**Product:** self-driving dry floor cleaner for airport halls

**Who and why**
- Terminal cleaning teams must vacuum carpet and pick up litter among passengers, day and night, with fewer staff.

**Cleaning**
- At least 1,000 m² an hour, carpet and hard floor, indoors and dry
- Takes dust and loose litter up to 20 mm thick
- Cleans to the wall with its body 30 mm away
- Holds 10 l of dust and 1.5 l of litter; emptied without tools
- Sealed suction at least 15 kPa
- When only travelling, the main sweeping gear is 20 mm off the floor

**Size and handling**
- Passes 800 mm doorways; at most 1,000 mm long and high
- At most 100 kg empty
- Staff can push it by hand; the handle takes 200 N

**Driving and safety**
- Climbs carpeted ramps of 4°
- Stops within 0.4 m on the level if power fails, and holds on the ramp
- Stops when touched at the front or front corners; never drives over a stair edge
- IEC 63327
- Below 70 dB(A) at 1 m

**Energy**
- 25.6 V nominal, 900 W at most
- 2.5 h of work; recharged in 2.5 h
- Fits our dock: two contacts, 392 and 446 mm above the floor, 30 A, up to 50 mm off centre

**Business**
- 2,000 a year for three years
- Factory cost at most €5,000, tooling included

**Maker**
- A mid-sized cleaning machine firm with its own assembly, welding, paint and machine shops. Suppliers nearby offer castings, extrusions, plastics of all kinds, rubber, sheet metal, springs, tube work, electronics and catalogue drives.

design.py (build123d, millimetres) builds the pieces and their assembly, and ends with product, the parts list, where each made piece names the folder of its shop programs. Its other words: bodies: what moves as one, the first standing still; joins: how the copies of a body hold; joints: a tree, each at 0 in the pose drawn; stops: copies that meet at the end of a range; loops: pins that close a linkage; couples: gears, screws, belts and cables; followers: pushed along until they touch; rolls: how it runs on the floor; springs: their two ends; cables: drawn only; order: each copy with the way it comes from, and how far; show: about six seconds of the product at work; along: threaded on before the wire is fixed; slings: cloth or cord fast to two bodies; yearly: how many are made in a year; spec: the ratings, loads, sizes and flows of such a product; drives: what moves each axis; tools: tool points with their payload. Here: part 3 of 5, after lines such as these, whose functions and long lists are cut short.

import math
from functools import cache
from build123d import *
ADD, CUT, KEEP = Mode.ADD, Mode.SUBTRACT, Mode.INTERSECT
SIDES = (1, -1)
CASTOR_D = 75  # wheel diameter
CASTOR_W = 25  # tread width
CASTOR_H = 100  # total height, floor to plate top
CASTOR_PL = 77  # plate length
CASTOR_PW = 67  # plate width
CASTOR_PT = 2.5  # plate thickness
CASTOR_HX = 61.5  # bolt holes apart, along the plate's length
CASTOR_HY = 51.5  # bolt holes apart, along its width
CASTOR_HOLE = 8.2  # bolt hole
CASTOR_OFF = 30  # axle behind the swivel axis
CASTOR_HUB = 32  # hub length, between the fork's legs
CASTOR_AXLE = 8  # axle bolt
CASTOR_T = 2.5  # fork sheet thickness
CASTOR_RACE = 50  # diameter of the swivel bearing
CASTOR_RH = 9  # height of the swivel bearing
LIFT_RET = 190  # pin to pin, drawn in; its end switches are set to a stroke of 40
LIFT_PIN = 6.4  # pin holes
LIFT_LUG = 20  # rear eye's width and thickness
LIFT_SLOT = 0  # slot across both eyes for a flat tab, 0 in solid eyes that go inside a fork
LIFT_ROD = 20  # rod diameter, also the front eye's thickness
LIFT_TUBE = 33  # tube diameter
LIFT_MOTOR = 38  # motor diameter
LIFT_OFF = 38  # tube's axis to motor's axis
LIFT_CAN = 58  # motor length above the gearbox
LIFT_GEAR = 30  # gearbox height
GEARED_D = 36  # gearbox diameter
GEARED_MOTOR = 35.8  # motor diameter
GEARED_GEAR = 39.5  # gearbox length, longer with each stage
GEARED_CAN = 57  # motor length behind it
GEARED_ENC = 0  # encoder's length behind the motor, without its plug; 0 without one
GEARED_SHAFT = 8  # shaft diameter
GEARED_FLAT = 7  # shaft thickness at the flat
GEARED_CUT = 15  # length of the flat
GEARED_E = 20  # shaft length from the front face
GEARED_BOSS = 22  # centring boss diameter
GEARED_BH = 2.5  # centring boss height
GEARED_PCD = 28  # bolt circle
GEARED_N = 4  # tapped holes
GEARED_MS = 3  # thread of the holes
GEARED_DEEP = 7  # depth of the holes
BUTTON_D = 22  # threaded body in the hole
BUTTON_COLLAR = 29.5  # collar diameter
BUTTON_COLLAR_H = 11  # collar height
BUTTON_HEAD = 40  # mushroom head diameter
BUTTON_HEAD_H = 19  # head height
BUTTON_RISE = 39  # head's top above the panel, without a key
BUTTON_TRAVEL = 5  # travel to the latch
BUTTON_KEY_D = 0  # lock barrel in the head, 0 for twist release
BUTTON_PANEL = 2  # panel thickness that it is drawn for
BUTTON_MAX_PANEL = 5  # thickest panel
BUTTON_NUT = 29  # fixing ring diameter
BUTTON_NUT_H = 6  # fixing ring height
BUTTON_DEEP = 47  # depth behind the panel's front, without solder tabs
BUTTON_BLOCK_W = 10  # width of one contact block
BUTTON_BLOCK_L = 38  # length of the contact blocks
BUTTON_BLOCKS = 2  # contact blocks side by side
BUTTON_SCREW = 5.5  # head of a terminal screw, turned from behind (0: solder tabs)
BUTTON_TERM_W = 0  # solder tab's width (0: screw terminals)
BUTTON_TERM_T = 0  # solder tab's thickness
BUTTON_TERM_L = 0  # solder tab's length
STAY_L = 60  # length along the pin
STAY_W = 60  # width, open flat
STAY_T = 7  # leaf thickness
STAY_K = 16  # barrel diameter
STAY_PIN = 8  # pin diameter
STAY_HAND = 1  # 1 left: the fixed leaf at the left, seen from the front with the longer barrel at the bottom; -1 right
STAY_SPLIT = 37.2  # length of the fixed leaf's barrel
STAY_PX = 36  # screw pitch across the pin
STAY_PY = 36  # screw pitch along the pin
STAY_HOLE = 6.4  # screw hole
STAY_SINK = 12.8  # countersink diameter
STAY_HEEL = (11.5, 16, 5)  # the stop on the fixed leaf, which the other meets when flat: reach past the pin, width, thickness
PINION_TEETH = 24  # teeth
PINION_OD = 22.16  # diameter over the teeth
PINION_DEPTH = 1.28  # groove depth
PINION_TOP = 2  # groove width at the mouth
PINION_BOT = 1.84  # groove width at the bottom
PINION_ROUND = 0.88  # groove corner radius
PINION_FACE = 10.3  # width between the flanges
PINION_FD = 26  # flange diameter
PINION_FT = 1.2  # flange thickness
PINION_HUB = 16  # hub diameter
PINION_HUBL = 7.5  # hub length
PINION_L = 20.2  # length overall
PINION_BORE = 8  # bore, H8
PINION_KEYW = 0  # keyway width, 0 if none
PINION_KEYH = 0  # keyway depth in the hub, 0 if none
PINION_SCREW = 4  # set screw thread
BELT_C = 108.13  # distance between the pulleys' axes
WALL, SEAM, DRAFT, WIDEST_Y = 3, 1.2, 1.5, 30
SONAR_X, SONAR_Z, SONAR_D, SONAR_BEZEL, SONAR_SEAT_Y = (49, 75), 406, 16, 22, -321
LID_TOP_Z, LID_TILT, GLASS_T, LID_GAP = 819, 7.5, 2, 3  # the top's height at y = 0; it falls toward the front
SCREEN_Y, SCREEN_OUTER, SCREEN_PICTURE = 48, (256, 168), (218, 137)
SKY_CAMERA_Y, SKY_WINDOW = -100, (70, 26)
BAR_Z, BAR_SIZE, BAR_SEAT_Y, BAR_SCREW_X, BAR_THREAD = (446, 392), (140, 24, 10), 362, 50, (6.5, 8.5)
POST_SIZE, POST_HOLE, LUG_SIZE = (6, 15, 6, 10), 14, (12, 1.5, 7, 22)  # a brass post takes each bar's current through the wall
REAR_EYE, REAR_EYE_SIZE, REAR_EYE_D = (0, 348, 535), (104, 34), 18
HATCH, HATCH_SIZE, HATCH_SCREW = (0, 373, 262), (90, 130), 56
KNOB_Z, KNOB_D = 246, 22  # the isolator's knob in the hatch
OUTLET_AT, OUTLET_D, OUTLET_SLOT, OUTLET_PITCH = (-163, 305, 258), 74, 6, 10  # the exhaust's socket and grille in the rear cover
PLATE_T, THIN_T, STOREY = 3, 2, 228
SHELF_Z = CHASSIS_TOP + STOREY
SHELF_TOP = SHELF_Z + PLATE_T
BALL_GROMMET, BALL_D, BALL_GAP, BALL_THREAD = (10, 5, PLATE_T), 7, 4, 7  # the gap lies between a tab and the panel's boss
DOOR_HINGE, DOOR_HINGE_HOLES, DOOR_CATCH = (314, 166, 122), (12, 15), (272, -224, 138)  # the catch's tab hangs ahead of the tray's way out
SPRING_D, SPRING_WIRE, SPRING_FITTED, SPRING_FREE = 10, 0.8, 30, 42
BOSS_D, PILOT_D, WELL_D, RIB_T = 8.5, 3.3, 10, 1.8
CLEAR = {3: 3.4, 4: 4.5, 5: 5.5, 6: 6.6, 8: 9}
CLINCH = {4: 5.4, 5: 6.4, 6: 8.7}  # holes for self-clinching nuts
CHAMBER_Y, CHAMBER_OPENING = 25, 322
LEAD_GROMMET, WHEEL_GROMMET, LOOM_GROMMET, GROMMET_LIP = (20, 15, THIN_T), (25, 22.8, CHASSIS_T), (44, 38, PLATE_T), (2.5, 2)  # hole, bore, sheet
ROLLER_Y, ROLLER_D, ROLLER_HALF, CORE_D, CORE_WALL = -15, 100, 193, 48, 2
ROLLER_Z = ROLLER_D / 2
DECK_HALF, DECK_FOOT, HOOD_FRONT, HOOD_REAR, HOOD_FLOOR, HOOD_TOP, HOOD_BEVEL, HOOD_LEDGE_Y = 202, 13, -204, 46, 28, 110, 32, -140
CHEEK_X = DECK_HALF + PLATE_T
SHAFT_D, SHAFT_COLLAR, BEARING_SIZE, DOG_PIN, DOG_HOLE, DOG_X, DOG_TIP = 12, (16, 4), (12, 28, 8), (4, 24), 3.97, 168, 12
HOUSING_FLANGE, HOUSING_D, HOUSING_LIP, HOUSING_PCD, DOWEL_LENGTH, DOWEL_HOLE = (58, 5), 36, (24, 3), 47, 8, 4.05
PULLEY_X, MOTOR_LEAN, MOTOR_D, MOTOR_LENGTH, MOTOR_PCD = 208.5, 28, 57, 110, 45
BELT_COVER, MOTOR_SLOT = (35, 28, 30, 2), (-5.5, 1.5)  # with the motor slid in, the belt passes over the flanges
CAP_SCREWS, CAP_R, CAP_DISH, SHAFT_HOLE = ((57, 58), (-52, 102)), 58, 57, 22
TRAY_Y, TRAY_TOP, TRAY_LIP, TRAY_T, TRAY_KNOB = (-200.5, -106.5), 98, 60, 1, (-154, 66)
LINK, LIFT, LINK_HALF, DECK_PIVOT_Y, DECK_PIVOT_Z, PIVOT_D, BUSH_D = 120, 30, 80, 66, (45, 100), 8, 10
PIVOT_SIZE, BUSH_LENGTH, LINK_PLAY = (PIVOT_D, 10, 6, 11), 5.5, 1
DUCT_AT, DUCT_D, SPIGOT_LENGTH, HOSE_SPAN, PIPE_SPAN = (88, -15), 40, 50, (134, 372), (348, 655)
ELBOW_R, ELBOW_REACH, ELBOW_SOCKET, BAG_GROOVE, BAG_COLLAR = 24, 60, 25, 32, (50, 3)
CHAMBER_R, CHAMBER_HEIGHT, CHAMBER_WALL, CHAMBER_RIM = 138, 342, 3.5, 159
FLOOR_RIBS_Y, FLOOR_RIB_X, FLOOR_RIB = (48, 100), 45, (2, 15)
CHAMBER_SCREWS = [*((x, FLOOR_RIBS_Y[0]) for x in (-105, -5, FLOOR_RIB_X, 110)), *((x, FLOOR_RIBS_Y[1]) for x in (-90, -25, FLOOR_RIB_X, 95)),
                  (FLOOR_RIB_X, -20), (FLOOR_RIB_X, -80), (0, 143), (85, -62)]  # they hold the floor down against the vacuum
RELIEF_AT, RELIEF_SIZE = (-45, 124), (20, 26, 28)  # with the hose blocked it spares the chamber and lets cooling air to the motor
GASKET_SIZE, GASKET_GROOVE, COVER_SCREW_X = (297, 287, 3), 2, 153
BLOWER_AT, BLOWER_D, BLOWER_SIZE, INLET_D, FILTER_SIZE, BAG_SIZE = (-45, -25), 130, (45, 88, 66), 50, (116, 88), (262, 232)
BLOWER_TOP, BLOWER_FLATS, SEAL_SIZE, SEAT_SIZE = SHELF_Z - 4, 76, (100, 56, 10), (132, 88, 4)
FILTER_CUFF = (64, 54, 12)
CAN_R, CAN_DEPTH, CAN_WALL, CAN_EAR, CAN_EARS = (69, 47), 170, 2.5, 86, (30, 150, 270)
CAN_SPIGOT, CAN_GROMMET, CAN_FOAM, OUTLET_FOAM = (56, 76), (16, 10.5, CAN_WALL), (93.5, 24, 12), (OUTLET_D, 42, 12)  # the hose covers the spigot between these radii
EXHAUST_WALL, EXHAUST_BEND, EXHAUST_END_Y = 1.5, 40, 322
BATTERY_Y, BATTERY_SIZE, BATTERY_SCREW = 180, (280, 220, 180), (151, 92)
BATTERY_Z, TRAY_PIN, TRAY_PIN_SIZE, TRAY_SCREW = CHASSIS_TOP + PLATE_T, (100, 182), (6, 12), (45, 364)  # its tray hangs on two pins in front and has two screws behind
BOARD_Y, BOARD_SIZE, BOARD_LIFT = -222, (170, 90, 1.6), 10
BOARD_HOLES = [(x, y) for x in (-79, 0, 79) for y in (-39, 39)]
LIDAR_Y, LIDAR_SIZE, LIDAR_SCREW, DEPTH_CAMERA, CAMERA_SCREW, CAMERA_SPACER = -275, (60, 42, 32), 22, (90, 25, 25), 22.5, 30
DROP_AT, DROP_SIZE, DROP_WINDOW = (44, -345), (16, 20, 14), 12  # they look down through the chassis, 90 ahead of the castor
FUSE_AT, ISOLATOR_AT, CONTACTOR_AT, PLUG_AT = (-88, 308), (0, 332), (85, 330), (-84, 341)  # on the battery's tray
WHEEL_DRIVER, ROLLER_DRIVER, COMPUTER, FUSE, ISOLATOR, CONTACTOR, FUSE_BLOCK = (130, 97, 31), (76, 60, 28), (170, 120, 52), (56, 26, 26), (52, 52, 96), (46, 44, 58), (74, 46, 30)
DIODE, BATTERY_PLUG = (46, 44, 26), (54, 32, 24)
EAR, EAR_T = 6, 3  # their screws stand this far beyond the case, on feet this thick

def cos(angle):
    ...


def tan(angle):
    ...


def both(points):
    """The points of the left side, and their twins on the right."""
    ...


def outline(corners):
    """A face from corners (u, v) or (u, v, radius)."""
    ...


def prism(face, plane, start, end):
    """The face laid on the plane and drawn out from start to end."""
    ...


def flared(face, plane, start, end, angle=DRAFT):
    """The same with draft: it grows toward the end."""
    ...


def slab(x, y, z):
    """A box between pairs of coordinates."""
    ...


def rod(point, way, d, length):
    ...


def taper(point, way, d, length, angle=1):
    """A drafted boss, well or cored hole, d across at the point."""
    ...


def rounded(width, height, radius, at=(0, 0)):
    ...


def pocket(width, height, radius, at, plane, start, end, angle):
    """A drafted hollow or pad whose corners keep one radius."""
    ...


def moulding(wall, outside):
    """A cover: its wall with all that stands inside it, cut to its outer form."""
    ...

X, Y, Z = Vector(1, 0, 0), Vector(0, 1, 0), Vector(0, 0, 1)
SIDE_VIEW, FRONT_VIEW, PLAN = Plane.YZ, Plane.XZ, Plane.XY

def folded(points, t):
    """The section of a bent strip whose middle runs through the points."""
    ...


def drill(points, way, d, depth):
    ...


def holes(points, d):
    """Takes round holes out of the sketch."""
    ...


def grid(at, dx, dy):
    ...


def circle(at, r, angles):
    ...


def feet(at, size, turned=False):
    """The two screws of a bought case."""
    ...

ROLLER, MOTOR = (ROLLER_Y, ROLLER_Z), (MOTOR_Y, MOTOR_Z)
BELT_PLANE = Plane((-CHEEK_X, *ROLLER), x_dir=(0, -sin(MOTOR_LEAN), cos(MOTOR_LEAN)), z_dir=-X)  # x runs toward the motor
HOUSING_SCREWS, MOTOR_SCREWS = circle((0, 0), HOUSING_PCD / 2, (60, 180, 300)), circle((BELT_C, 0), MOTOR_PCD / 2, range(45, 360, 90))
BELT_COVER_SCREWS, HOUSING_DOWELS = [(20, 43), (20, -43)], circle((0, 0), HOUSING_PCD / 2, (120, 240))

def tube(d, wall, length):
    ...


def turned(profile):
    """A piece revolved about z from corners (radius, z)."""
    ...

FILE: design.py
def end_cap_outside():
    with BuildPart() as outside:
        add(slab((100, CHEEK_X + WALL), (-150, 150), (-50, 200)))
        add(flared(rounded(3, 50, 1.4, (ROLLER_Y + 38, ROLLER_Z + 11)), SIDE_VIEW, CHEEK_X + 20, CHEEK_X, 1))  # the grip
        add(taper((CHEEK_X, *ROLLER), X, CAP_DISH, 30, 1.5), mode=CUT)
    return outside.part


def end_cap_wall():
    with BuildPart() as wall:
        with BuildSketch(SIDE_VIEW.offset(CHEEK_X)):
            with Locations(ROLLER):
                Circle(CAP_R)
            for y, z in CAP_SCREWS:
                add(SlotArc(Edge.make_line(ROLLER, (y, z)), 20, mode=Mode.PRIVATE))
            add(outline([(-100, -20), (100, -20), (100, DECK_FOOT), (-100, DECK_FOOT)]), mode=CUT)
            holes(CAP_SCREWS, CLEAR[5])
        extrude(amount=30)
        add(taper((DECK_HALF, *ROLLER), X, CAP_DISH + 2 * WALL, PLATE_T, 1.5))  # the bearing housing's seat
        drill([(DECK_HALF, *ROLLER)], X, SHAFT_HOLE, 40)
        for points, d in ((HOUSING_SCREWS, CLEAR[4]), (HOUSING_DOWELS, DOWEL_HOLE)):
            drill([BELT_PLANE.from_local_coords((x, y, -CHEEK_X - DECK_HALF)) for x, y in points], X, d, 40)
        with BuildSketch(SIDE_VIEW.offset(CHEEK_X)):  # the pilot that centres it in the cheek
            with Locations(ROLLER):
                Circle(ROLLER_D / 2 + 1.85)
                Circle(ROLLER_D / 2 - 0.3, mode=CUT)
            add(outline([(-100, -20), (100, -20), (100, 35), (-100, 35)]), mode=CUT)
        extrude(amount=-PLATE_T)
    return wall.part


def make_end_cap():
    return moulding(end_cap_wall(), end_cap_outside())


def belt_cover_form(depth=0):
    """In the belt's plane: x runs from the roller to the motor, z outward from the cheek."""
    big, small, high, _ = BELT_COVER
    lean = math.degrees(math.asin((big - small) / BELT_C))
    (a, b), (c, d) = circle((0, 0), big - depth, (90 - lean, lean - 90)), circle((BELT_C, 0), small - depth, (90 - lean, lean - 90))
    rim = Wire([Edge.make_three_point_arc(a, (depth - big, 0), b), Edge.make_line(b, d), Edge.make_three_point_arc(d, (BELT_C + small - depth, 0), c), Edge.make_line(c, a)])
    return flared(Face(rim), PLAN, high - depth, -1)


def belt_cover_outside():
    with BuildPart() as outside:
        add(slab((-100, 200), (-100, 100), (-40, BELT_COVER[3])))
        add(belt_cover_form())
    return outside.part


def belt_cover_wall():
    with BuildPart() as wall:
        with BuildSketch():
            add(belt_cover_form(-1.5).faces().sort_by(Axis.Z)[0].translate(Z))
            with Locations((BELT_COVER_SCREWS[0][0], 0)):
                SlotCenterToCenter(2 * BELT_COVER_SCREWS[0][1], 14, rotation=90)
            holes(BELT_COVER_SCREWS, CLEAR[3])
        extrude(amount=40, dir=Z)
        add(belt_cover_form(BELT_COVER[3]), mode=CUT)
    return wall.part


def make_belt_cover():
    return moulding(belt_cover_wall(), belt_cover_outside())


def make_tray():
    """Its walls meet at the corners, which are welded shut"""
    t, m, (front, rear), floor = TRAY_T, TRAY_T / 2, TRAY_Y, HOOD_FLOOR + THIN_T
    near, far, relief, gap = CHEEK_X + 0.3, -DECK_HALF, 3 * TRAY_T, 0.2
    with BuildPart() as tray:
        add(prism(folded([(front + m, TRAY_TOP), (front + m, floor + m), (rear - m, floor + m), (rear - m, TRAY_LIP)], t), SIDE_VIEW, far + relief, near + t - relief))
        add(prism(folded([(far + m, TRAY_TOP), (far + m, floor + m), (near + m, floor + m), (near + m, TRAY_TOP + 8)], t), FRONT_VIEW, -rear + relief, -front - relief))
        add([slab((far + t + gap, near - gap), span, (floor + relief, top)) for span, top in (((front, front + t), TRAY_TOP), ((rear - t, rear), TRAY_LIP))])
        add(slab((far, far + t), TRAY_Y, (floor + relief, TRAY_TOP)))
        add(prism(outline([(front - 6, floor + relief), (rear + 5, floor + relief), (rear + 5, TRAY_TOP + 8, 4), (front - 6, TRAY_TOP + 8, 4)]), SIDE_VIEW, near, near + t))
        drill([(near - 1, *TRAY_KNOB)], X, CLEAR[5], 3)
    return tray.part


# ---- Suction. The chamber's pieces stand on its own axis

def in_chamber(point):
    return point[0], point[1] - CHAMBER_Y


def chamber_outside():
    top, r = CHAMBER_HEIGHT - CHAMBER_WALL, CHAMBER_R
    return turned([(0, 0), (r, 0, 8), (r + top * tan(DRAFT), top), (300, top), (300, 500), (0, 500)])


def chamber_wall():
    w, r = CHAMBER_WALL, CHAMBER_R - CHAMBER_WALL
    with BuildPart() as room:
        add(turned([(0, w), (r, w, 4.5), (r + CHAMBER_HEIGHT * tan(DRAFT), CHAMBER_HEIGHT + w), (0, CHAMBER_HEIGHT + w)]))
        add([taper((*in_chamber(point), 17), -Z, BOSS_D, 17) for point in CHAMBER_SCREWS], mode=CUT)
        (t, high), long = FLOOR_RIB, 2 * CHAMBER_RIM
        ribs = [*((long, t, (0, y - CHAMBER_Y)) for y in FLOOR_RIBS_Y), (t, long, (FLOOR_RIB_X, 0))]
        add([flared(outline([grid(at, wide / 2, deep / 2)[k] for k in (0, 2, 3, 1)]), PLAN, high, 0, 0.6) for wide, deep, at in ribs], mode=CUT)
        add([taper((*in_chamber(point), 24), -Z, d + 5, 24, 0.6) for point, d in ((BLOWER_AT, INLET_D), (DUCT_AT, DUCT_D))], mode=CUT)
    with BuildPart() as wall:
        add(rod((0, 0, -5), Z, 2 * CHAMBER_RIM, CHAMBER_HEIGHT + 5))
        add(room.part, mode=CUT)
        add([taper((*in_chamber(point), -1), Z, d, 30, 0.5) for point, d in ((BLOWER_AT, INLET_D), (DUCT_AT, DUCT_D + 0.1), (RELIEF_AT, RELIEF_SIZE[0] + 0.1))], mode=CUT)
        add([taper((side * COVER_SCREW_X, 0, CHAMBER_HEIGHT), -Z, 5.98, 14, -0.55) for side in SIDES], mode=CUT)  # for M5 inserts, outside the gasket
    return wall.part


def chamber_form():
    with BuildPart() as outside:
        add(chamber_outside())
        add([taper((*in_chamber(point), 14), -Z, PILOT_D - 0.2, 15, 0.5) for point in CHAMBER_SCREWS], mode=CUT)
        add([pocket(13.5, 11, 3, (side * (COVER_SCREW_X - 1.25), 0), PLAN, CHAMBER_HEIGHT - 12, CHAMBER_HEIGHT, 1) for side in SIDES])
    return outside.part


def make_chamber():
    return moulding(chamber_wall(), chamber_form())


def chamber_cover_outside():
    """A dome against the vacuum, with a grip across it. The floor of its gasket's groove lies on z = 0."""
    with BuildPart() as outside:
        add(turned([(0, -60), (300, -60), (300, 3.5), (137, 3.5), (100, 15, 150), (20, 21, 200), (0, 21)]))
        add(flared(rounded(130, 3, 1.4), PLAN, 36, 10, 1))
    return outside.part


def chamber_cover_wall():
    lip, groove = CHAMBER_R - CHAMBER_WALL + (CHAMBER_HEIGHT - 8) * tan(DRAFT) - 1, GASKET_SIZE[0] / 2 + 0.7
    with BuildPart() as wall:
        add(turned([(0, 17.5), (20, 17.5, 196), (99.5, 11.6, 146), (136.5, 0), (lip - 2.6, 0), (lip - 2.3, -10), (lip - 0.3, -10), (lip, 0),
                    (groove, 0), (groove + 0.1, -GASKET_GROOVE), (CHAMBER_RIM - 0.15, -GASKET_GROOVE), (CHAMBER_RIM, 4), (CHAMBER_RIM, 50), (0, 50)]))
        add([Rot(0, 0, 22.5 + 45 * k) * flared(outline([(19, -0.8), (120, -0.8), (120, 0.8), (19, 0.8)]), PLAN, 0, 22, 0.6) for k in range(8)])  # ribs keep the dome from snapping through
        add(taper((0, 0, 0), Z, 40, 22, 0.6) - taper((0, 0, 0), Z, 36.8, 22, -0.6))
        add([taper((side * COVER_SCREW_X, 0, 4), -Z, 5.3, 8, 0.6) for side in SIDES], mode=CUT)
    return wall.part


def make_chamber_cover():
    return moulding(chamber_cover_wall(), chamber_cover_outside())


def flat_ring(outer, inner, t):
    return tube(outer, (outer - inner) / 2, t)


def make_cover_gasket():
    return flat_ring(*GASKET_SIZE)


def make_blower_seal():
    return flat_ring(*SEAL_SIZE)


def make_blower_seat():
    """Its hole keys the motor's flats."""
    outer, _, t = SEAT_SIZE
    with BuildPart() as seat:
        with BuildSketch():
            Circle(outer / 2)
            add(outline(seat_hole()), mode=CUT)
        extrude(amount=t)
    return seat.part


def seat_hole():
    return [(x, y, 20) for x, y in (grid((0, 0), BLOWER_FLATS / 2, SEAT_SIZE[1] / 2)[k] for k in (0, 2, 3, 1))]


def make_inlet_pipe():
    return tube(DUCT_D, 2, PIPE_SPAN[1] - PIPE_SPAN[0])


def make_inlet_elbow():
    """Its socket's floor lies on z = 0, and its spigot points to +x."""
    with BuildPart() as elbow:
        with BuildLine(Plane.XZ):
            CenterArc((ELBOW_R, 0), ELBOW_R, 180, -90)
            Line((ELBOW_R, ELBOW_R), (ELBOW_REACH, ELBOW_R))
        with BuildSketch():
            Circle(DUCT_D / 2)
            Circle(DUCT_D / 2 - 2, mode=CUT)
        sweep()
        r = DUCT_D / 2
        add(turned([(r - 2, 0), (r - 0.4, 0), (r - 0.4, -ELBOW_SOCKET), (r + 3, -ELBOW_SOCKET), (r + 3, 0), (r + 1, 2), (r - 1, 2)]))
    return elbow.part


def make_relief_valve():
    """Its flange lies under z = 0; the poppet is drawn shut."""
    d, high, flange = RELIEF_SIZE
    return turned([(0, 4), (d / 2 - 2, 4), (d / 2 - 2, -2), (flange / 2, -2), (flange / 2, 0), (d / 2, 0), (d / 2, high, 1), (0, high)])


CAN_LEDGE = BLOWER_TOP - BLOWER_SIZE[0] - SEAT_SIZE[2] - SHELF_Z


def can_form(depth):
    """The muffler hangs from z = 0; depth 0 is its inside."""
    (wide, narrow), lean = CAN_R, tan(DRAFT)
    return turned([(0, 1), (wide + depth - (CAN_LEDGE - 1) * lean, 1), (wide + depth, CAN_LEDGE - depth), (narrow + depth + (CAN_DEPTH + CAN_LEDGE) * lean, CAN_LEDGE - depth), (narrow + depth, -CAN_DEPTH - depth), (0, -CAN_DEPTH - depth)])


CAN_OUTLET = Vector(-CAN_SPIGOT[1], 0, OUTLET_AT[2] - SHELF_Z)


def muffler_outside():
    with BuildPart() as outside:
        add(can_form(CAN_WALL))
        add(slab((-150, 150), (-150, 150), (-WALL, 60)))
        add(taper(CAN_OUTLET, X, DUCT_D, CAN_SPIGOT[1], 0.6))
    return outside.part


def outlet_core():
    return taper(CAN_OUTLET - X, X, DUCT_D - 4, CAN_SPIGOT[1], -0.6) - can_form(0)


def muffler_wall():
    with BuildPart() as wall:
        with BuildSketch():
            Circle(CAN_R[0] + 7)
            with Locations(circle((0, 0), CAN_EAR - 6, CAN_EARS)):
                Circle(13)
            holes(circle((0, 0), CAN_EAR, CAN_EARS), CLEAR[5])
        extrude(amount=-CAN_DEPTH - 10)
        add(rod(CAN_OUTLET, X, DUCT_D + 2, 20))
        add([can_form(0), outlet_core()], mode=CUT)
        drill([(0, 0, 1 - CAN_DEPTH)], -Z, CAN_GROMMET[0], 10)  # the blower's leads
    return wall.part


def make_muffler():
    return moulding(muffler_wall(), muffler_outside())


def make_muffler_foam():
    return flat_ring(*CAN_FOAM)


def make_outlet_foam():
    return flat_ring(*OUTLET_FOAM)


def make_exhaust_hose():
    """It runs beside the battery, tied to the frame wall."""
    (x, _, z), y, start = OUTLET_AT, BLOWER_AT[1], BLOWER_AT[0] - CAN_SPIGOT[0]
    with BuildPart() as hose:
        with BuildLine(PLAN.offset(z)):
            FilletPolyline((start, y), (x, y), (x, EXHAUST_END_Y), radius=EXHAUST_BEND)
        with BuildSketch(Plane((start, y, z), z_dir=X)):
            Circle(DUCT_D / 2 + EXHAUST_WALL)
            Circle(DUCT_D / 2 - 0.4, mode=CUT)
        sweep()
    return hose.part


def make_blower_case():
    """Its inlet face lies on z = 0; the air leaves through the motor."""
    (fan, motor_d, motor), r = BLOWER_SIZE, BLOWER_D / 2
    with BuildPart() as case:
        add(turned([(20, 0), (r, 0, 5), (r, -fan), (motor_d / 2, -fan), (motor_d / 2, -fan - motor, 4), (0, -fan - motor), (0, -fan - 20), (4.05, -fan - 20), (4.05, 12 - fan), (r - 3, 12 - fan), (r - 3, -7), (20, -7)]))
        add([slab((side * BLOWER_FLATS / 2, side * r), (-r, r), (-fan - motor, -fan)) for side in SIDES], mode=CUT)
        drill([(x, y, 13 - fan) for x, y in circle((0, 0), 28, range(0, 360, 45))], -Z, 15, motor + 20)
    return case.part


def make_impeller():
    with BuildPart() as impeller:
        add([rod((0, 0, -BLOWER_SIZE[0] - 19), Z, 8, 46), rod((0, 0, -20), Z, 108, 1.5)])
        with BuildSketch(PLAN.offset(-19)):
            with PolarLocations(36, 9):
                Rectangle(36, 1.2, rotation=35)
        extrude(amount=11)
    return impeller.part


def make_filter():
    (d, high), collar = FILTER_SIZE, FILTER_CUFF[0] / 2
    with BuildPart() as cartridge:
        add(turned([(collar, 0), (d / 2, 0), (d / 2, high), (0, high), (0, high - 4), (collar, high - 4)]))
        with BuildSketch(PLAN.offset(5)):  # pleats
            with PolarLocations(d / 2, 30):
                RegularPolygon(7, 3, rotation=180)
        extrude(amount=high - 10, mode=CUT)
    return cartridge.part


def make_filter_cuff():
    return flat_ring(*FILTER_CUFF)


BAG_Z = SHELF_TOP + CHAMBER_WALL + FILTER_SIZE[1]
INLET = Plane((*in_chamber(DUCT_AT), 0), x_dir=-Vector(in_chamber(DUCT_AT)), z_dir=Z)  # x runs from the pipe to the chamber's middle


def bag_form(depth):
    """The pipe stands in a fold of the bag's side."""
    d, high = BAG_SIZE
    with BuildPart() as form:
        add(turned([(0, depth), (d / 2 - depth, depth, 10 - depth), (d / 2 - depth, high - depth, 30 - depth), (0, high - depth)]))
        add(prism(rounded(d, 2 * (BAG_GROOVE + depth), 6 + depth, (BAG_GROOVE + depth - d / 2, 0)), INLET, -1, high + 1), mode=CUT)
    return form.part


def make_bag():
    """It is filled from high up, and lifts out with the elbow. The collar's flap shuts as the elbow is drawn out."""
    wide, thick = BAG_COLLAR
    collar = Plane(INLET.from_local_coords((BAG_GROOVE, 0, PIPE_SPAN[1] + ELBOW_R - BAG_Z)), x_dir=INLET.y_dir, z_dir=INLET.x_dir)
    with BuildPart() as bag:
        add(bag_form(0))
        add(bag_form(1.5), mode=CUT)
        add(prism(rounded(wide, wide, 4), collar, -thick, thick))
        add(collar.location * slab((2 - wide / 2, wide / 2 - 2), (DUCT_D / 2 + 0.5, DUCT_D / 2 + 2), (0, wide - 4)))
        drill([collar.origin - collar.z_dir * thick], collar.z_dir, DUCT_D - 1, 2 * thick)
    return bag.part


def make_hose():
    r, length = DUCT_D / 2, HOSE_SPAN[1] - HOSE_SPAN[0]
    folds = [(r + 1.5 + k % 2 * 3, 26 + k * (length - 52) / 40) for k in range(41)]
    cuff = [(r + 2.2, 0), (r + 2.2, 5.9), (r + 1.5, 5.9), (r + 1.5, 15.1), (r + 2.2, 15.1), (r + 2.2, 18), (r + 1.5, 19)]  # the clip lies between two beads
    return turned([*cuff, *folds, *((a, length - z) for a, z in cuff[::-1]), (r - 0.4, length), (r - 0.4, length - 24), *((a - 1.5, z) for a, z in folds[::-1]), (r - 0.4, 24), (r - 0.4, 0)])


def make_hose_clip():
    with BuildPart() as clip:
        add(tube(DUCT_D + 4.6, 0.8, 9))
        add(slab((DUCT_D / 2 + 1.6, DUCT_D / 2 + 10), (-9, 9), (0, 9)))
    return clip.part


def make_charging_bar():
    """Its back lies on z = 0."""
    long, wide, thick = BAR_SIZE
    with BuildPart() as bar:
        with BuildSketch():
            RectangleRounded(long, wide, 5)
        extrude(amount=thick)
        for points, d, core in ((both([(BAR_SCREW_X, 0, 0)]), 5, 4.2), ([(0, 0, 0)], POST_SIZE[0], 5)):
            drill(points, Z, d, BAR_THREAD[0])
            drill(points, Z, core, BAR_THREAD[1])
    return bar.part


def make_base_board():
    with BuildPart() as board:
        with BuildSketch():
            RectangleRounded(*BOARD_SIZE[:2], 3)
            holes(BOARD_HOLES, 3.2)
        extrude(amount=BOARD_SIZE[2])
    return board.part


def make_bumper_spring():
    """The coil's envelope as fitted: 0.67 N/mm, 8 N at rest"""
    return tube(SPRING_D, SPRING_WIRE, SPRING_FITTED)


# ---- Bought parts

HEADS = {"ISO4762": {2: (3.8, 2), 3: (5.5, 3), 4: (7, 4), 5: (8.5, 5), 6: (10, 6), 8: (13, 8)}, "ISO7380": {3: (5.7, 1.65), 4: (7.6, 2.2), 5: (9.5, 2.75), 6: (10.5, 3.3), 8: (14, 4.4)},
         "ISO10642": {6: (13.44, 3.72)}, "TAPPING": {4.2: (8, 3.4)}}
CLINCH_BODY = {4: (7.9, 2), 5: (8.7, 2), 6: (11, 4)}
NUTS = {3: (5.5, 2.4), 4: (7, 5), 5: (8, 6.2), 6: (10, 7), 8: (13, 9.2)}


def hexagon(flats, low, high):
    return prism(Face(Wire.make_polygon(circle((0, 0), flats / 2 / cos(30), range(0, 360, 60)))), PLAN, low, high)


@cache
def make_screw(standard, d, length):
    head, high = HEADS[standard][d]
    tip = [(0, -length), (0.4, -length), (d / 2, 0.8 * d - length)] if standard == "TAPPING" else [(0, -length), (0.4 * d, -length), (d / 2, 0.1 * d - length)]
    top = 0 if standard == "ISO10642" else high
    shape = {"ISO4762": [(d / 2, 0), (head / 2, 0), (head / 2, high, 0.1 * d)], "ISO10642": [(d / 2, -high), (head / 2, 0)]}.get(standard, [(d / 2, 0), (head / 2, 0), (head / 2, 0.4 * high), (0.3 * head, high)])
    with BuildPart() as screw:
        add(turned([*tip, *shape, (0, top)]))
        add(hexagon(0.6 * d, top - 0.5 * high, top), mode=CUT)
    return screw.part


@cache
def make_nut(d):
    with BuildPart() as nut:
        add(hexagon(NUTS[d][0], 0, NUTS[d][1]))
        drill([(0, 0, 0)], Z, d, 20)
    return nut.part


@cache
def make_clinch_nut(d):
    (wide, high), shank = CLINCH_BODY[d], CLINCH[d] / 2
    return turned([(d / 2, -0.9), (shank, -0.9), (shank, 0), (wide / 2, 0), (wide / 2, high), (d / 2, high)])


@cache
def make_clinch_stud(d, length):
    return turned([(0, 0), (d / 2, 0), (d / 2, length - 0.12 * d), (0.38 * d, length), (0, length)])


@cache
def make_insert(d):
    return turned([(d / 2, -8), (d / 2 + 0.5, -8), (d / 2 + 0.5, 0), (d / 2, 0)])


@cache
def make_shoulder_screw(d, shoulder, thread, length):
    """ISO 7379; the shoulder's end lies on z = 0."""
    with BuildPart() as screw:
        add(turned([(0, -length), (thread / 2, -length), (thread / 2, 0), (d / 2 - 0.02, 0), (d / 2 - 0.02, shoulder), (0.82 * d, shoulder), (0.82 * d, shoulder + 0.7 * d), (0, shoulder + 0.7 * d)]))
        add(hexagon(d / 2, shoulder + 0.3 * d, shoulder + d), mode=CUT)
    return screw.part


@cache
def make_bush():
    bore = PIVOT_D / 2 + 0.05
    return turned([(bore, 0), (7.5, 0), (7.5, 1), (BUSH_D / 2, 1), (BUSH_D / 2, BUSH_LENGTH), (bore, BUSH_LENGTH)])


@cache
def make_standoff(d, length, stud, flats=0):
    """Its stud points down from z = 0."""
    with BuildPart() as standoff:
        add([hexagon(flats or d + 2.5, 0, length), rod((0, 0, 0), -Z, d, stud)])
        drill([(0, 0, length)], -Z, d, min(12, length - 2))
    return standoff.part


@cache
def make_ball_stud(d, gap):
    """Its grommet's sheet ends at z = 0."""
    neck, under, tip = BALL_GROMMET[1] / 2, -PLATE_T - GROMMET_LIP[1], gap + BALL_THREAD
    with BuildPart() as stud:
        add(turned([(0, under - 5.5), (BALL_D / 2, under - 5.5, 3), (BALL_D / 2, under - 1), (neck, under), (neck, GROMMET_LIP[1]), (d / 2, gap), (d / 2, tip - 0.6), (d / 2 - 0.6, tip), (0, tip)]))
        add(hexagon(8, GROMMET_LIP[1], gap))
    return stud.part


def make_pilot_pin():
    """The sheet flows into the knurl under its head"""
    d, length = TRAY_PIN_SIZE
    return turned([(0, -0.4), (d / 2 + 1, -0.4), (d / 2 + 1, 0), (d / 2 + 0.05, 0), (d / 2 + 0.05, THIN_T), (d / 2, THIN_T), (d / 2, length - 3), (d / 2 - 1.5, length), (0, length)])

def make_lug():
    wide, t, barrel, reach = LUG_SIZE
    with BuildPart() as lug:
        add([rod((0, 0, 0), Z, wide, t), slab((0, reach / 2 + 1), (-3, 3), (0, t)), rod((reach / 2, 0, barrel / 2 - 0.5), X, barrel, reach / 2)])
        drill([(0, 0, 0)], Z, 6.4, t)
    return lug.part


def make_clevis_pin():
    return turned([(0, -17), (2.6, -17), (3, -16.6), (3, -13.55), (2.5, -13.55), (2.5, -12.8), (3, -12.8), (3, 12.5), (5, 12.5), (5, 15), (0, 15)])


def open_ring(bore, outside, t, gap):
    with BuildPart() as ring:
        add(flat_ring(outside, bore, t))
        add(slab((0, outside), (-gap / 2, gap / 2), (0, t)), mode=CUT)
    return ring.part


def make_bearing_inner():
    return flat_ring(17.1, BEARING_SIZE[0], BEARING_SIZE[2])


def make_bearing_outer():
    return flat_ring(BEARING_SIZE[1], 17.3, BEARING_SIZE[2])


def make_dowel(d, length):
    return turned([(0, 0), (d / 2 - 0.4, 0), (d / 2, 0.4), (d / 2, length - 0.4), (d / 2 - 0.4, length), (0, length)])


def make_thumb_screw():
    return turned([(0, -12), (2.5, -12), (2.5, 0), (5, 0), (5, 7.5), (10, 7.5), (10, 11.5, 0.6), (0, 11.5)])


def make_knob():
    return turned([(2.5, 0), (7, 0), (6, 12), (13, 15, 3), (13, 23, 4), (0, 23), (0, 10), (2.5, 10)])


def make_magnet(d):
    return turned([(0, 0), (d / 2, 0), (d / 2, 3), (0, 3)])


def make_buffer():
    return turned([(0, 0), (5, 0), (4.2, -3), (0, -3)])


def make_grommet(hole, bore, t):
    r, lip = hole / 2 + min(GROMMET_LIP[0], hole / 8), GROMMET_LIP[1]
    return turned([(bore / 2, lip, 0.4), (r, lip, 0.8), (r, 0), (hole / 2, 0), (hole / 2, -t), (r, -t), (r, -t - lip, 0.8), (bore / 2, -t - lip, 0.4)])


def make_ball_grommet():
    (hole, bore, t), (flange, lip) = BALL_GROMMET, GROMMET_LIP
    r = hole / 2
    return turned([(bore / 2, lip, 0.4), (r + flange, lip, 0.8), (r + flange, 0), (r, 0), (r, -t), (r + 1, -t), (r - 0.2, -t - lip), (bore / 2, -t - lip, 0.4)])


def make_snap_bush(hole, bore, t):
    r = hole / 2
    with BuildPart() as bush:
        add(turned([(bore / 2, 2, 0.8), (r + 1.5, 2, 0.5), (r + 1.5, 0), (r - 0.05, 0), (r - 0.05, -t - 0.1), (r + 0.3, -t - 0.1), (r - 0.5, -t - 3), (bore / 2, -t - 3, 0.4)]))
        with BuildSketch(), PolarLocations(r, 8):
            Rectangle(6, 1.5)
        extrude(amount=-t - 3, mode=CUT)
    return bush.part


def make_saddle():
    with BuildPart() as saddle:
        add(slab((-7, 7), (-6, 16), (0, 12)))
        add(slab((-7, 7), (6, 13), (3, 9)), mode=CUT)
        drill([(0, 0, 0)], Z, PILOT_D, 12)
    return saddle.part


def door_leaf(way, knuckles):
    """The leaf's back lies on x = 0, and the pin runs along z."""
    with BuildPart() as leaf:
        add(slab((0, 2), (way * 3.7, way * 21), (-25, 25)))
        for low, high in knuckles:
            add([rod((3.5, 0, low), Z, 7, high - low), slab((0, 2), (0, way * 4), (low, high))])
        drill([(-1, way * DOOR_HINGE_HOLES[0], side * DOOR_HINGE_HOLES[1]) for side in SIDES], X, CLEAR[3], 4)
        if way > 0:
            add(rod((3.5, 0, -25), Z, 3, 50))
        else:
            drill([(3.5, 0, -25)], Z, 3.1, 50)
    return leaf.part


def case(size, fins=0, sockets=(), hole=CLEAR[4]):
    """A bought case on two feet. sockets: x, y, z and width of the plugs and terminals on it."""
    long, wide, high = size
    with BuildPart() as unit:
        add([prism(rounded(long, wide, 3), PLAN, 0, high), prism(rounded(long + 4 * EAR, min(wide, 40) - 8, 3), PLAN, 0, EAR_T)])
        drill([(x, y, 0) for x, y in feet((0, 0), size)], Z, hole, EAR_T)
        if fins:
            with Locations((0, 0, high)), GridLocations((long - 12) / fins, 0, fins, 1):
                Box((long - 12) / fins / 2, wide + 2, 12, mode=CUT)
        for x, y, z, width in sockets:
            with Locations((x, y, z)):
                Box(width, 12, 12)
    return unit.part


def make_wheel_driver():
    return case(WHEEL_DRIVER, 12, [(x, side * WHEEL_DRIVER[1] / 2, 14, 30) for x in (-40, 0, 40) for side in SIDES])


def make_roller_driver():
    return case(ROLLER_DRIVER, 7, [(x, side * ROLLER_DRIVER[1] / 2, 14, 24) for x in (-18, 18) for side in SIDES])


def make_computer():
    with BuildPart() as computer:
        add(case(COMPUTER, 16, [(x, COMPUTER[1] / 2, 26, 13) for x in range(-72, 73, 18)]))
        add([rod((side * 78, -50, COMPUTER[2] - 8), Z, 9, 90) for side in SIDES])  # aerials
    return computer.part


def make_fuse_holder():
    return case(FUSE, 0, [(side * 18, 0, FUSE[2], 12) for side in SIDES])


def make_isolator():
    neck, z = HATCH[1] + WALL - ISOLATOR_AT[1], KNOB_Z - BATTERY_Z
    with BuildPart() as isolator:
        add(case(ISOLATOR, 0, [(x, -14, ISOLATOR[2], 12) for x in (-17, 0, 17)]))
        add([rod((0, 0, z), Y, KNOB_D, neck), prism(rounded(6, KNOB_D - 2, 2.5, (0, z)), FRONT_VIEW, -neck - 12, 0)])
    return isolator.part


def make_contactor():
    return case(CONTACTOR, 0, [*((side * 14, 0, CONTACTOR[2], 12) for side in SIDES), (0, CONTACTOR[1] / 2, 40, 12)])


def make_charging_diode():
    return case(DIODE, 0, [*((side * 14, 0, DIODE[2], 12) for side in SIDES), (0, DIODE[1] / 2, 13, 12)])


def make_battery_plug():
    """Socket and plug, mated: the tray's leads enter the front row and the harness's the rear."""
    return case(BATTERY_PLUG, 0, [(x, side * 8, BATTERY_PLUG[2], 14) for x in (-18, 0, 18) for side in SIDES])


def make_drop_sensor():
    with BuildPart() as sensor:
        add(case(DROP_SIZE, hole=CLEAR[3]))
        drill([(0, 0, 0)], Z, DROP_WINDOW - 3, 1)  # its lens
    return sensor.part


def make_fuse_block():
    return case(FUSE_BLOCK, 0, [(x, side * 12, FUSE_BLOCK[2], 12) for x in (-27, -9, 9, 27) for side in SIDES])


def make_battery():
    long, wide, high = BATTERY_SIZE
    with BuildPart() as battery:
        add([prism(rounded(long, wide, 8), PLAN, 0, high), prism(rounded(2 * BATTERY_SCREW[0] + 16, wide - 16, 4), PLAN, 0, EAR_T), slab((-100, -40), (wide / 2, wide / 2 + 12), (high - 40, high - 16))])
        add(prism(rounded(100, 40, 8, (70, wide / 2)) - rounded(80, 24, 4, (70, wide / 2)), PLAN, high - 24, high - 14))  # its handle
        drill([(x, y, 0) for x, y in grid((0, 0), *BATTERY_SCREW)], Z, CLEAR[5], EAR_T)
        add(slab((30 - long / 2, long / 2 - 30), (-wide, wide), (0, EAR_T)), mode=CUT)  # it stands on two rails
    return battery.part


def make_speaker():
    with BuildPart() as speaker:
        add([turned([(0, 10), (22, 0), (26, 0), (26, 3), (14, 14), (14, 22), (0, 22)]), prism(rounded(14, 74, 6), PLAN, 0, EAR_T) - rod((0, 0, 0), Z, 46, 5)])
        drill([(x, y, 0) for x, y in grid((0, 0), 0, 31)], Z, CLEAR[4], EAR_T)
    return speaker.part


def make_lidar():
    side, base, head = LIDAR_SIZE
    with BuildPart() as lidar:
        add([prism(rounded(side, side, 6), PLAN, 0, base), Solid.make_cone(27, 23, head, PLAN.offset(base))])
        drill([(x, y, 0) for x, y in grid((0, 0), LIDAR_SCREW, 0)], Z, 4, 10)
    return lidar.part


def make_depth_camera():
    """Its back lies on z = 0."""
    long, high, deep = DEPTH_CAMERA
    with BuildPart() as camera:
        add(prism(rounded(long, high, 11), PLAN, 0, deep))
        drill([(x, 0, deep) for x in (-25, -8, 8, 25)], -Z, 9, 1)
        drill([(side * CAMERA_SCREW, 0, 0) for side in SIDES], Z, 3, 7)
    return camera.part


def make_sonar():
    return turned([(0, -18), (SONAR_D / 2 - 0.15, -18), (SONAR_D / 2 - 0.15, 0), (SONAR_BEZEL / 2, 0), (SONAR_BEZEL / 2 - 1, 2.5), (7.5, 2.5), (7.5, 1.5), (6.8, 1.5), (6.8, 2.5), (0, 2.5)])


def make_rear_camera():
    return turned([(0, -20), (REAR_EYE_D / 2 - 0.15, -20), (REAR_EYE_D / 2 - 0.15, 0), (11.5, 0), (11, 6), (5, 6), (5, 5), (0, 5.5)])


def make_sky_camera():
    with BuildPart() as camera:
        with BuildSketch():
            SlotOverall(*SKY_WINDOW)
        extrude(amount=GLASS_T)
        add(prism(rounded(SKY_WINDOW[0] - 19, SKY_WINDOW[1] - 9, 3), PLAN, -14, 0))
        drill([(0, 0, GLASS_T)], -Z, 14, 0.6)
    return camera.part


def make_screen():
    with BuildPart() as screen:
        add([prism(rounded(*SCREEN_OUTER, 5), PLAN, 0, GLASS_T), prism(rounded(SCREEN_OUTER[0] - 17, SCREEN_OUTER[1] - 17, 4), PLAN, -14, 0)])
        add(prism(rounded(*SCREEN_PICTURE, 1), PLAN, GLASS_T - 0.3, GLASS_T), mode=CUT)
    return screen.part


def make_roller_motor():
    """Its face lies on z = 0, the shaft points to +z."""
    with BuildPart() as motor:
        add([rod((0, 0, 0), -Z, MOTOR_D, MOTOR_LENGTH), rod((0, 0, 0), Z, 25, 2)])
        drill([(0, 0, 2)], -Z, PINION_BORE + 0.1, 40)
        drill([(x - BELT_C, y, 0) for x, y in MOTOR_SCREWS], -Z, 4, 8)
    return motor.part


def make_roller_motor_shaft():
    return turned([(0, -37), (PINION_BORE / 2, -37), (PINION_BORE / 2, 27), (PINION_BORE / 2 - 0.5, 27.5), (0, 27.5)])


# ---- Catalogue units

def make_castor_plate():
    with BuildPart() as plate:
        with Locations((0, 0, -CASTOR_PT / 2)):
            Box(CASTOR_PL, CASTOR_PW, CASTOR_PT)
        fillet(plate.edges().filter_by(Axis.Z), 2.5 * CASTOR_PT)
        with GridLocations(CASTOR_HX, CASTOR_HY, 2, 2):
            Hole(CASTOR_HOLE / 2)
        with Locations((0, 0, -CASTOR_PT)):  # upper ball race
            Cone(0.36 * CASTOR_RACE, 0.46 * CASTOR_RACE, 0.45 * CASTOR_RH, rotation=(180, 0, 0), align=(Align.CENTER, Align.CENTER, Align.MIN))
        floor = CASTOR_PT + CASTOR_RH + CASTOR_T
        with Locations((0, 0, -floor / 2 - 0.2)):  # king pin, riveted under the fork
            Cylinder(CASTOR_AXLE / 2 + 1, floor + 0.4 - CASTOR_PT)
        with Locations((0, 0, -floor - 0.2)):
            Cone(0.8 * CASTOR_AXLE + 1, 0.6 * CASTOR_AXLE, 0.3 * CASTOR_AXLE, rotation=(180, 0, 0), align=(Align.CENTER, Align.CENTER, Align.MIN))
        Cylinder(0.8 * CASTOR_AXLE, CASTOR_PT, mode=Mode.SUBTRACT)  # the pin's head lies sunk in the plate
    return plate.part


def make_castor_fork():
    top, axle = -CASTOR_PT - CASTOR_RH, CASTOR_D / 2 - CASTOR_H
    with BuildPart() as fork:
        with BuildSketch(Plane.YZ):  # bent sheet: a crown and two legs
            with Locations((0, top - CASTOR_H)):
                RectangleRounded(CASTOR_HUB + 2 * CASTOR_T, 2 * CASTOR_H, 2.5 * CASTOR_T)
                RectangleRounded(CASTOR_HUB, 2 * CASTOR_H - 2 * CASTOR_T, 1.5 * CASTOR_T, mode=Mode.SUBTRACT)
        extrude(amount=2 * CASTOR_D, both=True)
        with BuildSketch(Plane.XZ):  # outline from the side
            with Locations((-CASTOR_OFF, axle)):
                Circle(1.3 * CASTOR_AXLE)
            with Locations((0, top - CASTOR_RH / 2)):
                Rectangle(CASTOR_RACE, CASTOR_RH)
            make_hull()
        extrude(amount=CASTOR_D, both=True, mode=Mode.INTERSECT)
        with Locations((0, 0, top)):  # lower ball race
            Cone(CASTOR_RACE / 2, 0.46 * CASTOR_RACE, 0.5 * CASTOR_RH, align=(Align.CENTER, Align.CENTER, Align.MIN))
        with Locations((0, 0, top)):
            Cylinder(CASTOR_AXLE / 2 + 1.1, 3 * CASTOR_RH, mode=Mode.SUBTRACT)
        with Locations(Location((-CASTOR_OFF, 0, axle), (90, 0, 0))):
            Cylinder(CASTOR_AXLE / 2, CASTOR_HUB + 2 * CASTOR_T + 1.6 * CASTOR_AXLE)
        for side in (-1, 1):  # bolt head and nut
            with BuildSketch(Plane((-CASTOR_OFF, side * (CASTOR_HUB / 2 + CASTOR_T), axle), (1, 0, 0), (0, side, 0))):
                RegularPolygon(0.8 * CASTOR_AXLE, 6, major_radius=False)
            extrude(amount=0.65 * CASTOR_AXLE)
    return fork.part


def make_castor_wheel():
    with BuildPart() as wheel:
        with Locations(Location((-CASTOR_OFF, 0, CASTOR_D / 2 - CASTOR_H), (90, 0, 0))):
            Cylinder(CASTOR_D / 2, CASTOR_W)
        fillet(wheel.edges().filter_by(GeomType.CIRCLE), 0.16 * CASTOR_W)
        for side in (-1, 1):
            with Locations(Location((-CASTOR_OFF, side * CASTOR_W / 2, CASTOR_D / 2 - CASTOR_H), (90, 0, 0))):
                Cylinder(0.38 * CASTOR_D, 0.06 * CASTOR_W, mode=Mode.SUBTRACT)  # the rim lies in from the tread
                Cylinder(0.33 * CASTOR_D, 0.6 * CASTOR_W, mode=Mode.SUBTRACT)
        with Locations(Location((-CASTOR_OFF, 0, CASTOR_D / 2 - CASTOR_H), (90, 0, 0))):
            Cylinder(0.9 * CASTOR_AXLE + 2, CASTOR_HUB - 0.4)
            Cylinder(CASTOR_AXLE / 2 + 0.1, 2 * CASTOR_HUB, mode=Mode.SUBTRACT)
    return wheel.part


def make_lift_housing():
    low = LIFT_LUG / 2 + 4  # gearbox's underside
    top = LIFT_RET - LIFT_ROD / 2 - LIFT_PIN / 2 - 4
    with BuildPart() as housing:
        with BuildSketch(Plane.XY.offset(low)):
            with Locations((-LIFT_OFF / 2, 0)):
                SlotCenterToCenter(LIFT_OFF, LIFT_MOTOR + 6)
        extrude(amount=LIFT_GEAR)
        fillet(housing.edges().group_by(Axis.Z)[0] + housing.edges().group_by(Axis.Z)[-1], 2.5)
        with BuildSketch(Plane.XY.offset(low + LIFT_GEAR * 0.6)):
            with Locations((-LIFT_OFF / 2, 0)):
                SlotCenterToCenter(LIFT_OFF, LIFT_MOTOR + 7)
                SlotCenterToCenter(LIFT_OFF, LIFT_MOTOR + 5, mode=Mode.SUBTRACT)
        extrude(amount=0.6, mode=Mode.SUBTRACT)  # gearbox joint
        with Locations((0, 0, low / 2 + 1)):
            Box(LIFT_LUG, LIFT_LUG, low + 2)
        with Locations(Location((0, 0, 0), (90, 0, 0))):
            Cylinder(LIFT_LUG / 2, LIFT_LUG)
            Cylinder(LIFT_PIN / 2, 2 * LIFT_LUG, mode=Mode.SUBTRACT)
        if LIFT_SLOT:
            with Locations((0, 0, -2)):
                Box(2 * LIFT_LUG, LIFT_SLOT, LIFT_LUG, mode=Mode.SUBTRACT)
        with Locations((-LIFT_OFF * 0.9, 0, low - 5)):
            Cylinder(5, 12)  # cable gland
        with Locations((0, 0, (low + LIFT_GEAR + top) / 2)):
            Cylinder(LIFT_TUBE / 2, top - low - LIFT_GEAR)
        with Locations((0, 0, top - 7)):
            Cylinder(LIFT_TUBE / 2 + 1.5, 14)  # end cap with the wiper
        with Locations((0, 0, low + LIFT_GEAR - 2)):
            Cylinder(LIFT_ROD / 2 + 0.15, LIFT_RET, align=(Align.CENTER, Align.CENTER, Align.MIN), mode=Mode.SUBTRACT)
    return housing.part


def make_lift_motor():
    with BuildPart() as motor:
        with Locations((-LIFT_OFF, 0, LIFT_LUG / 2 + 4 + LIFT_GEAR)):
            Cylinder(LIFT_MOTOR / 2 - 2, LIFT_CAN, align=(Align.CENTER, Align.CENTER, Align.MIN))
            fillet(motor.edges().group_by(Axis.Z)[-1], 3)
    return motor.part


def make_lift_rod():
    with BuildPart() as rod:
        with Locations((0, 0, LIFT_RET + LIFT_ROD / 2)):
            Cylinder(LIFT_ROD / 2, LIFT_RET + LIFT_ROD / 2 - LIFT_LUG / 2 - 4 - LIFT_GEAR, align=(Align.CENTER, Align.CENTER, Align.MAX))
        chamfer(rod.edges().group_by(Axis.Z)[-1], 2)
        with Locations(Location((0, 0, LIFT_RET), (90, 0, 0))):
            Cylinder(LIFT_PIN / 2, 2 * LIFT_ROD, mode=Mode.SUBTRACT)
        if LIFT_SLOT:
            with Locations((0, 0, LIFT_RET + 2)):
                Box(2 * LIFT_ROD, LIFT_SLOT, LIFT_ROD, mode=Mode.SUBTRACT)
    return rod.part


def make_geared_gearbox():
    with BuildPart() as box:
        with Locations((0, 0, -GEARED_GEAR / 2)):
            Cylinder(GEARED_D / 2, GEARED_GEAR)
        chamfer(box.edges(), 0.4)
        with BuildSketch(Plane.XY.offset(-GEARED_DEEP - 1), Plane.XY.offset(2 - GEARED_GEAR)):
            Circle(GEARED_D / 2)
            Circle(GEARED_D / 2 - 0.4, mode=Mode.SUBTRACT)
        extrude(amount=0.5, mode=Mode.SUBTRACT)  # joints of front cover, ring gear and motor flange
        with Locations((0, 0, GEARED_BH / 2)):
            Cylinder(GEARED_BOSS / 2, GEARED_BH)
        with PolarLocations(GEARED_PCD / 2, GEARED_N, 45):
            Cylinder(GEARED_MS / 2, 2 * GEARED_DEEP, mode=Mode.SUBTRACT)
        Cylinder(GEARED_SHAFT / 2 + 0.1, 2 * GEARED_DEEP, mode=Mode.SUBTRACT)
    return box.part


def make_geared_motor():
    end = -GEARED_GEAR - GEARED_CAN
    with BuildPart() as motor:
        with Locations((0, 0, end + GEARED_CAN / 2)):
            Cylinder(GEARED_MOTOR / 2, GEARED_CAN)
        fillet(motor.edges().group_by(Axis.Z)[0], GEARED_MOTOR * 0.03)
        with Locations((0, 0, end + GEARED_CAN * 0.45)):
            Cylinder(GEARED_MOTOR / 2 + 0.08, GEARED_CAN * 0.6)  # flux ring rolled round the can
        if GEARED_ENC:
            with Locations((0, 0, end - GEARED_ENC / 2)):
                Cylinder(GEARED_MOTOR * 0.45, GEARED_ENC)  # encoder under its cap
            with Locations((0, -GEARED_MOTOR * 0.2, end - GEARED_ENC - 2)):
                Box(15, 5, 5)  # six-way plug
            with Locations((0, -GEARED_MOTOR * 0.2, end - GEARED_ENC - 3)):
                Box(13, 3.6, 4, mode=Mode.SUBTRACT)
        else:
            with Locations((0, 0, end - 1)):
                Cylinder(GEARED_MOTOR * 0.16, 2)  # rear bearing
            with Locations((GEARED_MOTOR * 0.33, 0, end - 2.5), (-GEARED_MOTOR * 0.33, 0, end - 2.5)):
                Box(0.5, GEARED_MOTOR * 0.09, 7)  # terminals
    return motor.part


def make_geared_shaft():
    with BuildPart() as shaft:
        with Locations((0, 0, (GEARED_E - GEARED_DEEP) / 2)):
            Cylinder(GEARED_SHAFT / 2, GEARED_E + GEARED_DEEP)
        chamfer(shaft.edges().group_by(Axis.Z)[-1], 0.4)
        with Locations((GEARED_FLAT, 0, GEARED_E - GEARED_CUT / 2)):
            Box(GEARED_SHAFT, GEARED_SHAFT, GEARED_CUT, mode=Mode.SUBTRACT)  # the flat
    return shaft.part


def make_button_body():
    with BuildPart() as body:
        Cylinder(BUTTON_COLLAR / 2, BUTTON_COLLAR_H, align=(Align.CENTER, Align.CENTER, Align.MIN))
        fillet(body.edges().group_by(Axis.Z)[-1], 1.2)
        Cylinder(BUTTON_D / 2, BUTTON_MAX_PANEL + BUTTON_NUT_H + 2, rotation=(180, 0, 0), align=(Align.CENTER, Align.CENTER, Align.MIN))
        with Locations((0, 0, BUTTON_COLLAR_H)):
            Cylinder(0.41 * BUTTON_D + 0.15, 2 * BUTTON_TRAVEL + 2, mode=Mode.SUBTRACT)  # the head's stem slides here
    return body.part


def make_button_head():
    with BuildPart() as head:
        with Locations((0, 0, BUTTON_RISE - BUTTON_HEAD_H / 2)):
            Cylinder(BUTTON_HEAD / 2, BUTTON_HEAD_H)
        fillet(head.edges().group_by(Axis.Z)[-1], 0.5 * BUTTON_HEAD_H)
        fillet(head.edges().group_by(Axis.Z)[0], 1.5)
        with Locations((0, 0, BUTTON_COLLAR_H - 0.8)):
            Cylinder(0.41 * BUTTON_D, BUTTON_RISE - BUTTON_COLLAR_H - 2, align=(Align.CENTER, Align.CENTER, Align.MIN))
        if BUTTON_KEY_D:
            with Locations((0, 0, BUTTON_RISE - 1)):
                Cylinder(BUTTON_KEY_D / 2, 5, align=(Align.CENTER, Align.CENTER, Align.MIN))
            with Locations((0, 0, BUTTON_RISE + 4)):
                Box(2, 0.55 * BUTTON_KEY_D, 6, mode=Mode.SUBTRACT)  # keyway
        else:
            with BuildSketch(Plane.XY.offset(BUTTON_RISE)):  # arrows that show the way to turn
                for a in (0, 120, 240):
                    SlotArc(CenterArc((0, 0), 0.19 * BUTTON_HEAD, a, 60), 0.035 * BUTTON_HEAD)
                    with Locations(Location((0.19 * BUTTON_HEAD * math.cos(math.radians(a)), 0.19 * BUTTON_HEAD * math.sin(math.radians(a)), 0), (0, 0, a + 30))):
                        RegularPolygon(0.07 * BUTTON_HEAD, 3)
            extrude(amount=-0.7, mode=Mode.SUBTRACT)
    return head.part


def make_button_nut():
    with BuildPart() as nut:
        with Locations((0, 0, -BUTTON_PANEL - BUTTON_NUT_H / 2)):
            Cylinder(BUTTON_NUT / 2, BUTTON_NUT_H)
            with PolarLocations(BUTTON_NUT / 2, 12):
                Cylinder(0.05 * BUTTON_NUT, BUTTON_NUT_H, mode=Mode.SUBTRACT)
            Cylinder(BUTTON_D / 2, BUTTON_NUT_H, mode=Mode.SUBTRACT)
    return nut.part


def make_button_contacts():
    top = -BUTTON_MAX_PANEL - BUTTON_NUT_H - 2
    with BuildPart() as contacts:
        with Locations((0, 0, top - 3)):
            Box(BUTTON_COLLAR, BUTTON_COLLAR, 6)  # coupling on the body's end
        fillet(contacts.edges().filter_by(Axis.Z), 2)
        with Locations((0, 0, (top - 6 - BUTTON_DEEP) / 2)):
            with GridLocations(BUTTON_BLOCK_W, 0, BUTTON_BLOCKS, 1):
                Box(BUTTON_BLOCK_W - 0.3, BUTTON_BLOCK_L, BUTTON_DEEP + top - 6)
        if BUTTON_SCREW:
            with GridLocations(BUTTON_BLOCK_W, BUTTON_BLOCK_L, BUTTON_BLOCKS, 2):
                with Locations((0, 0, 8 - BUTTON_DEEP)):
                    Box(4.5, 12, 4.5, mode=Mode.SUBTRACT)  # the wire goes in at the block's end
            with GridLocations(BUTTON_BLOCK_W, BUTTON_BLOCK_L - 10, BUTTON_BLOCKS, 2):
                with Locations((0, 0, -BUTTON_DEEP)):
                    Cylinder(BUTTON_SCREW / 2 + 0.5, 6, mode=Mode.SUBTRACT)
                with Locations((0, 0, 2.2 - BUTTON_DEEP)):
                    Cylinder(BUTTON_SCREW / 2, 2.4)  # terminal screw, sunk
                with Locations((0, 0, 1 - BUTTON_DEEP)):
                    Box(BUTTON_SCREW, 1, 1.6, mode=Mode.SUBTRACT)
        else:
            with Locations((0, 0, -BUTTON_DEEP - BUTTON_TERM_L / 2)):
                with GridLocations(BUTTON_BLOCK_W, BUTTON_BLOCK_L - 1.6 * BUTTON_TERM_W, BUTTON_BLOCKS, 2):
                    Box(BUTTON_TERM_W, BUTTON_TERM_T, BUTTON_TERM_L)
    return contacts.part


def stay_leaf(side, low, high):
    """A leaf whose barrel reaches from low to high along the pin."""
    inner = STAY_K / 2 + 0.3
    with BuildPart() as leaf:
        with Locations((side * (STAY_W / 2 + inner) / 2, 0, STAY_T / 2)):
            Box(STAY_W / 2 - inner, STAY_L, STAY_T)
        fillet(leaf.edges().filter_by(Axis.Z).sort_by(lambda e: side * e.center().X)[-2:], 3)
        chamfer(leaf.faces().sort_by(Axis.Z)[-1].edges().sort_by(lambda e: side * e.center().X)[1:], 0.6)
        with Locations((side * (inner + 0.1) / 2, (low + high) / 2, STAY_T / 2)):
            Box(inner + 0.1, high - low, STAY_T)
        with Locations(Location((0, (low + high) / 2, STAY_K / 2), (90, 0, 0))):
            Cylinder(STAY_K / 2, high - low)
            Cylinder(STAY_PIN / 2 + 0.02, high - low, mode=Mode.SUBTRACT)
        with Locations((side * STAY_PX / 2, -STAY_PY / 2, STAY_T), (side * STAY_PX / 2, STAY_PY / 2, STAY_T)):
            CounterSinkHole(STAY_HOLE / 2, STAY_SINK / 2, counter_sink_angle=90)
    return leaf.part


def make_stay_fixed_leaf():
    reach, wide, thick = STAY_HEEL
    across = (STAY_SPLIT - STAY_L / 2 - wide, STAY_SPLIT - STAY_L / 2)
    with BuildPart() as leaf:
        add(stay_leaf(-STAY_HAND, -STAY_L / 2, STAY_SPLIT - STAY_L / 2))
        add([slab((-STAY_HAND * STAY_K / 2, STAY_HAND * x), across, z) for x, z in ((reach, (-thick, 0)), (3, (0, 3)))])
    return leaf.part


def make_stay_moving_leaf():
    return stay_leaf(STAY_HAND, STAY_SPLIT - STAY_L / 2 + 0.2, STAY_L / 2)


def make_stay_pin():
    with BuildPart() as pin:
        with Locations(Location((0, 0, STAY_K / 2), (90, 0, 0))):
            Cylinder(STAY_PIN / 2, STAY_L - 1)  # held in the fixed leaf; the moving one rubs on it
    return pin.part


def make_pinion():
    with BuildSketch() as groove:
        Polygon((0.3, PINION_TOP / 2), (-PINION_DEPTH, PINION_BOT / 2), (-PINION_DEPTH, -PINION_BOT / 2), (0.3, -PINION_TOP / 2), align=None)
        fillet(groove.vertices().sort_by(Axis.X)[:2], PINION_ROUND)
    with BuildPart() as pulley:
        with Locations((0, 0, PINION_HUBL)):
            Cylinder(PINION_OD / 2 - PINION_DEPTH - 0.4, PINION_L - PINION_HUBL, align=(Align.CENTER, Align.CENTER, Align.MIN))
        with Locations((0, 0, PINION_HUBL), (0, 0, PINION_L - PINION_FT)):
            Cylinder(PINION_FD / 2, PINION_FT, align=(Align.CENTER, Align.CENTER, Align.MIN))
        Cylinder(PINION_HUB / 2, PINION_HUBL, align=(Align.CENTER, Align.CENTER, Align.MIN))
        Cylinder(PINION_BORE / 2, 3 * PINION_L, mode=Mode.SUBTRACT)
        if PINION_KEYW:
            with Locations((PINION_BORE / 4 + PINION_KEYH / 2, 0, 0)):
                Box(PINION_BORE / 2 + PINION_KEYH, PINION_KEYW, 3 * PINION_L, mode=Mode.SUBTRACT)
        for turn in (0, 90):  # threaded holes for the set screws
            with Locations(Location((0, 0, PINION_HUBL / 2), (0, 0, turn)) * Location((0, 0, 0), (0, 90, 0))):
                Cylinder(PINION_SCREW / 2 + 0.03, PINION_HUB, align=(Align.CENTER, Align.CENTER, Align.MIN), mode=Mode.SUBTRACT)
        with BuildSketch(Plane.XY.offset(PINION_HUBL + PINION_FT)):
            Circle(PINION_OD / 2)
            Circle(PINION_OD / 2 - PINION_DEPTH - 0.4, mode=Mode.SUBTRACT)
            with PolarLocations(PINION_OD / 2, PINION_TEETH):
                add(groove.sketch, mode=Mode.SUBTRACT)
        extrude(amount=PINION_FACE)
    return pulley.part
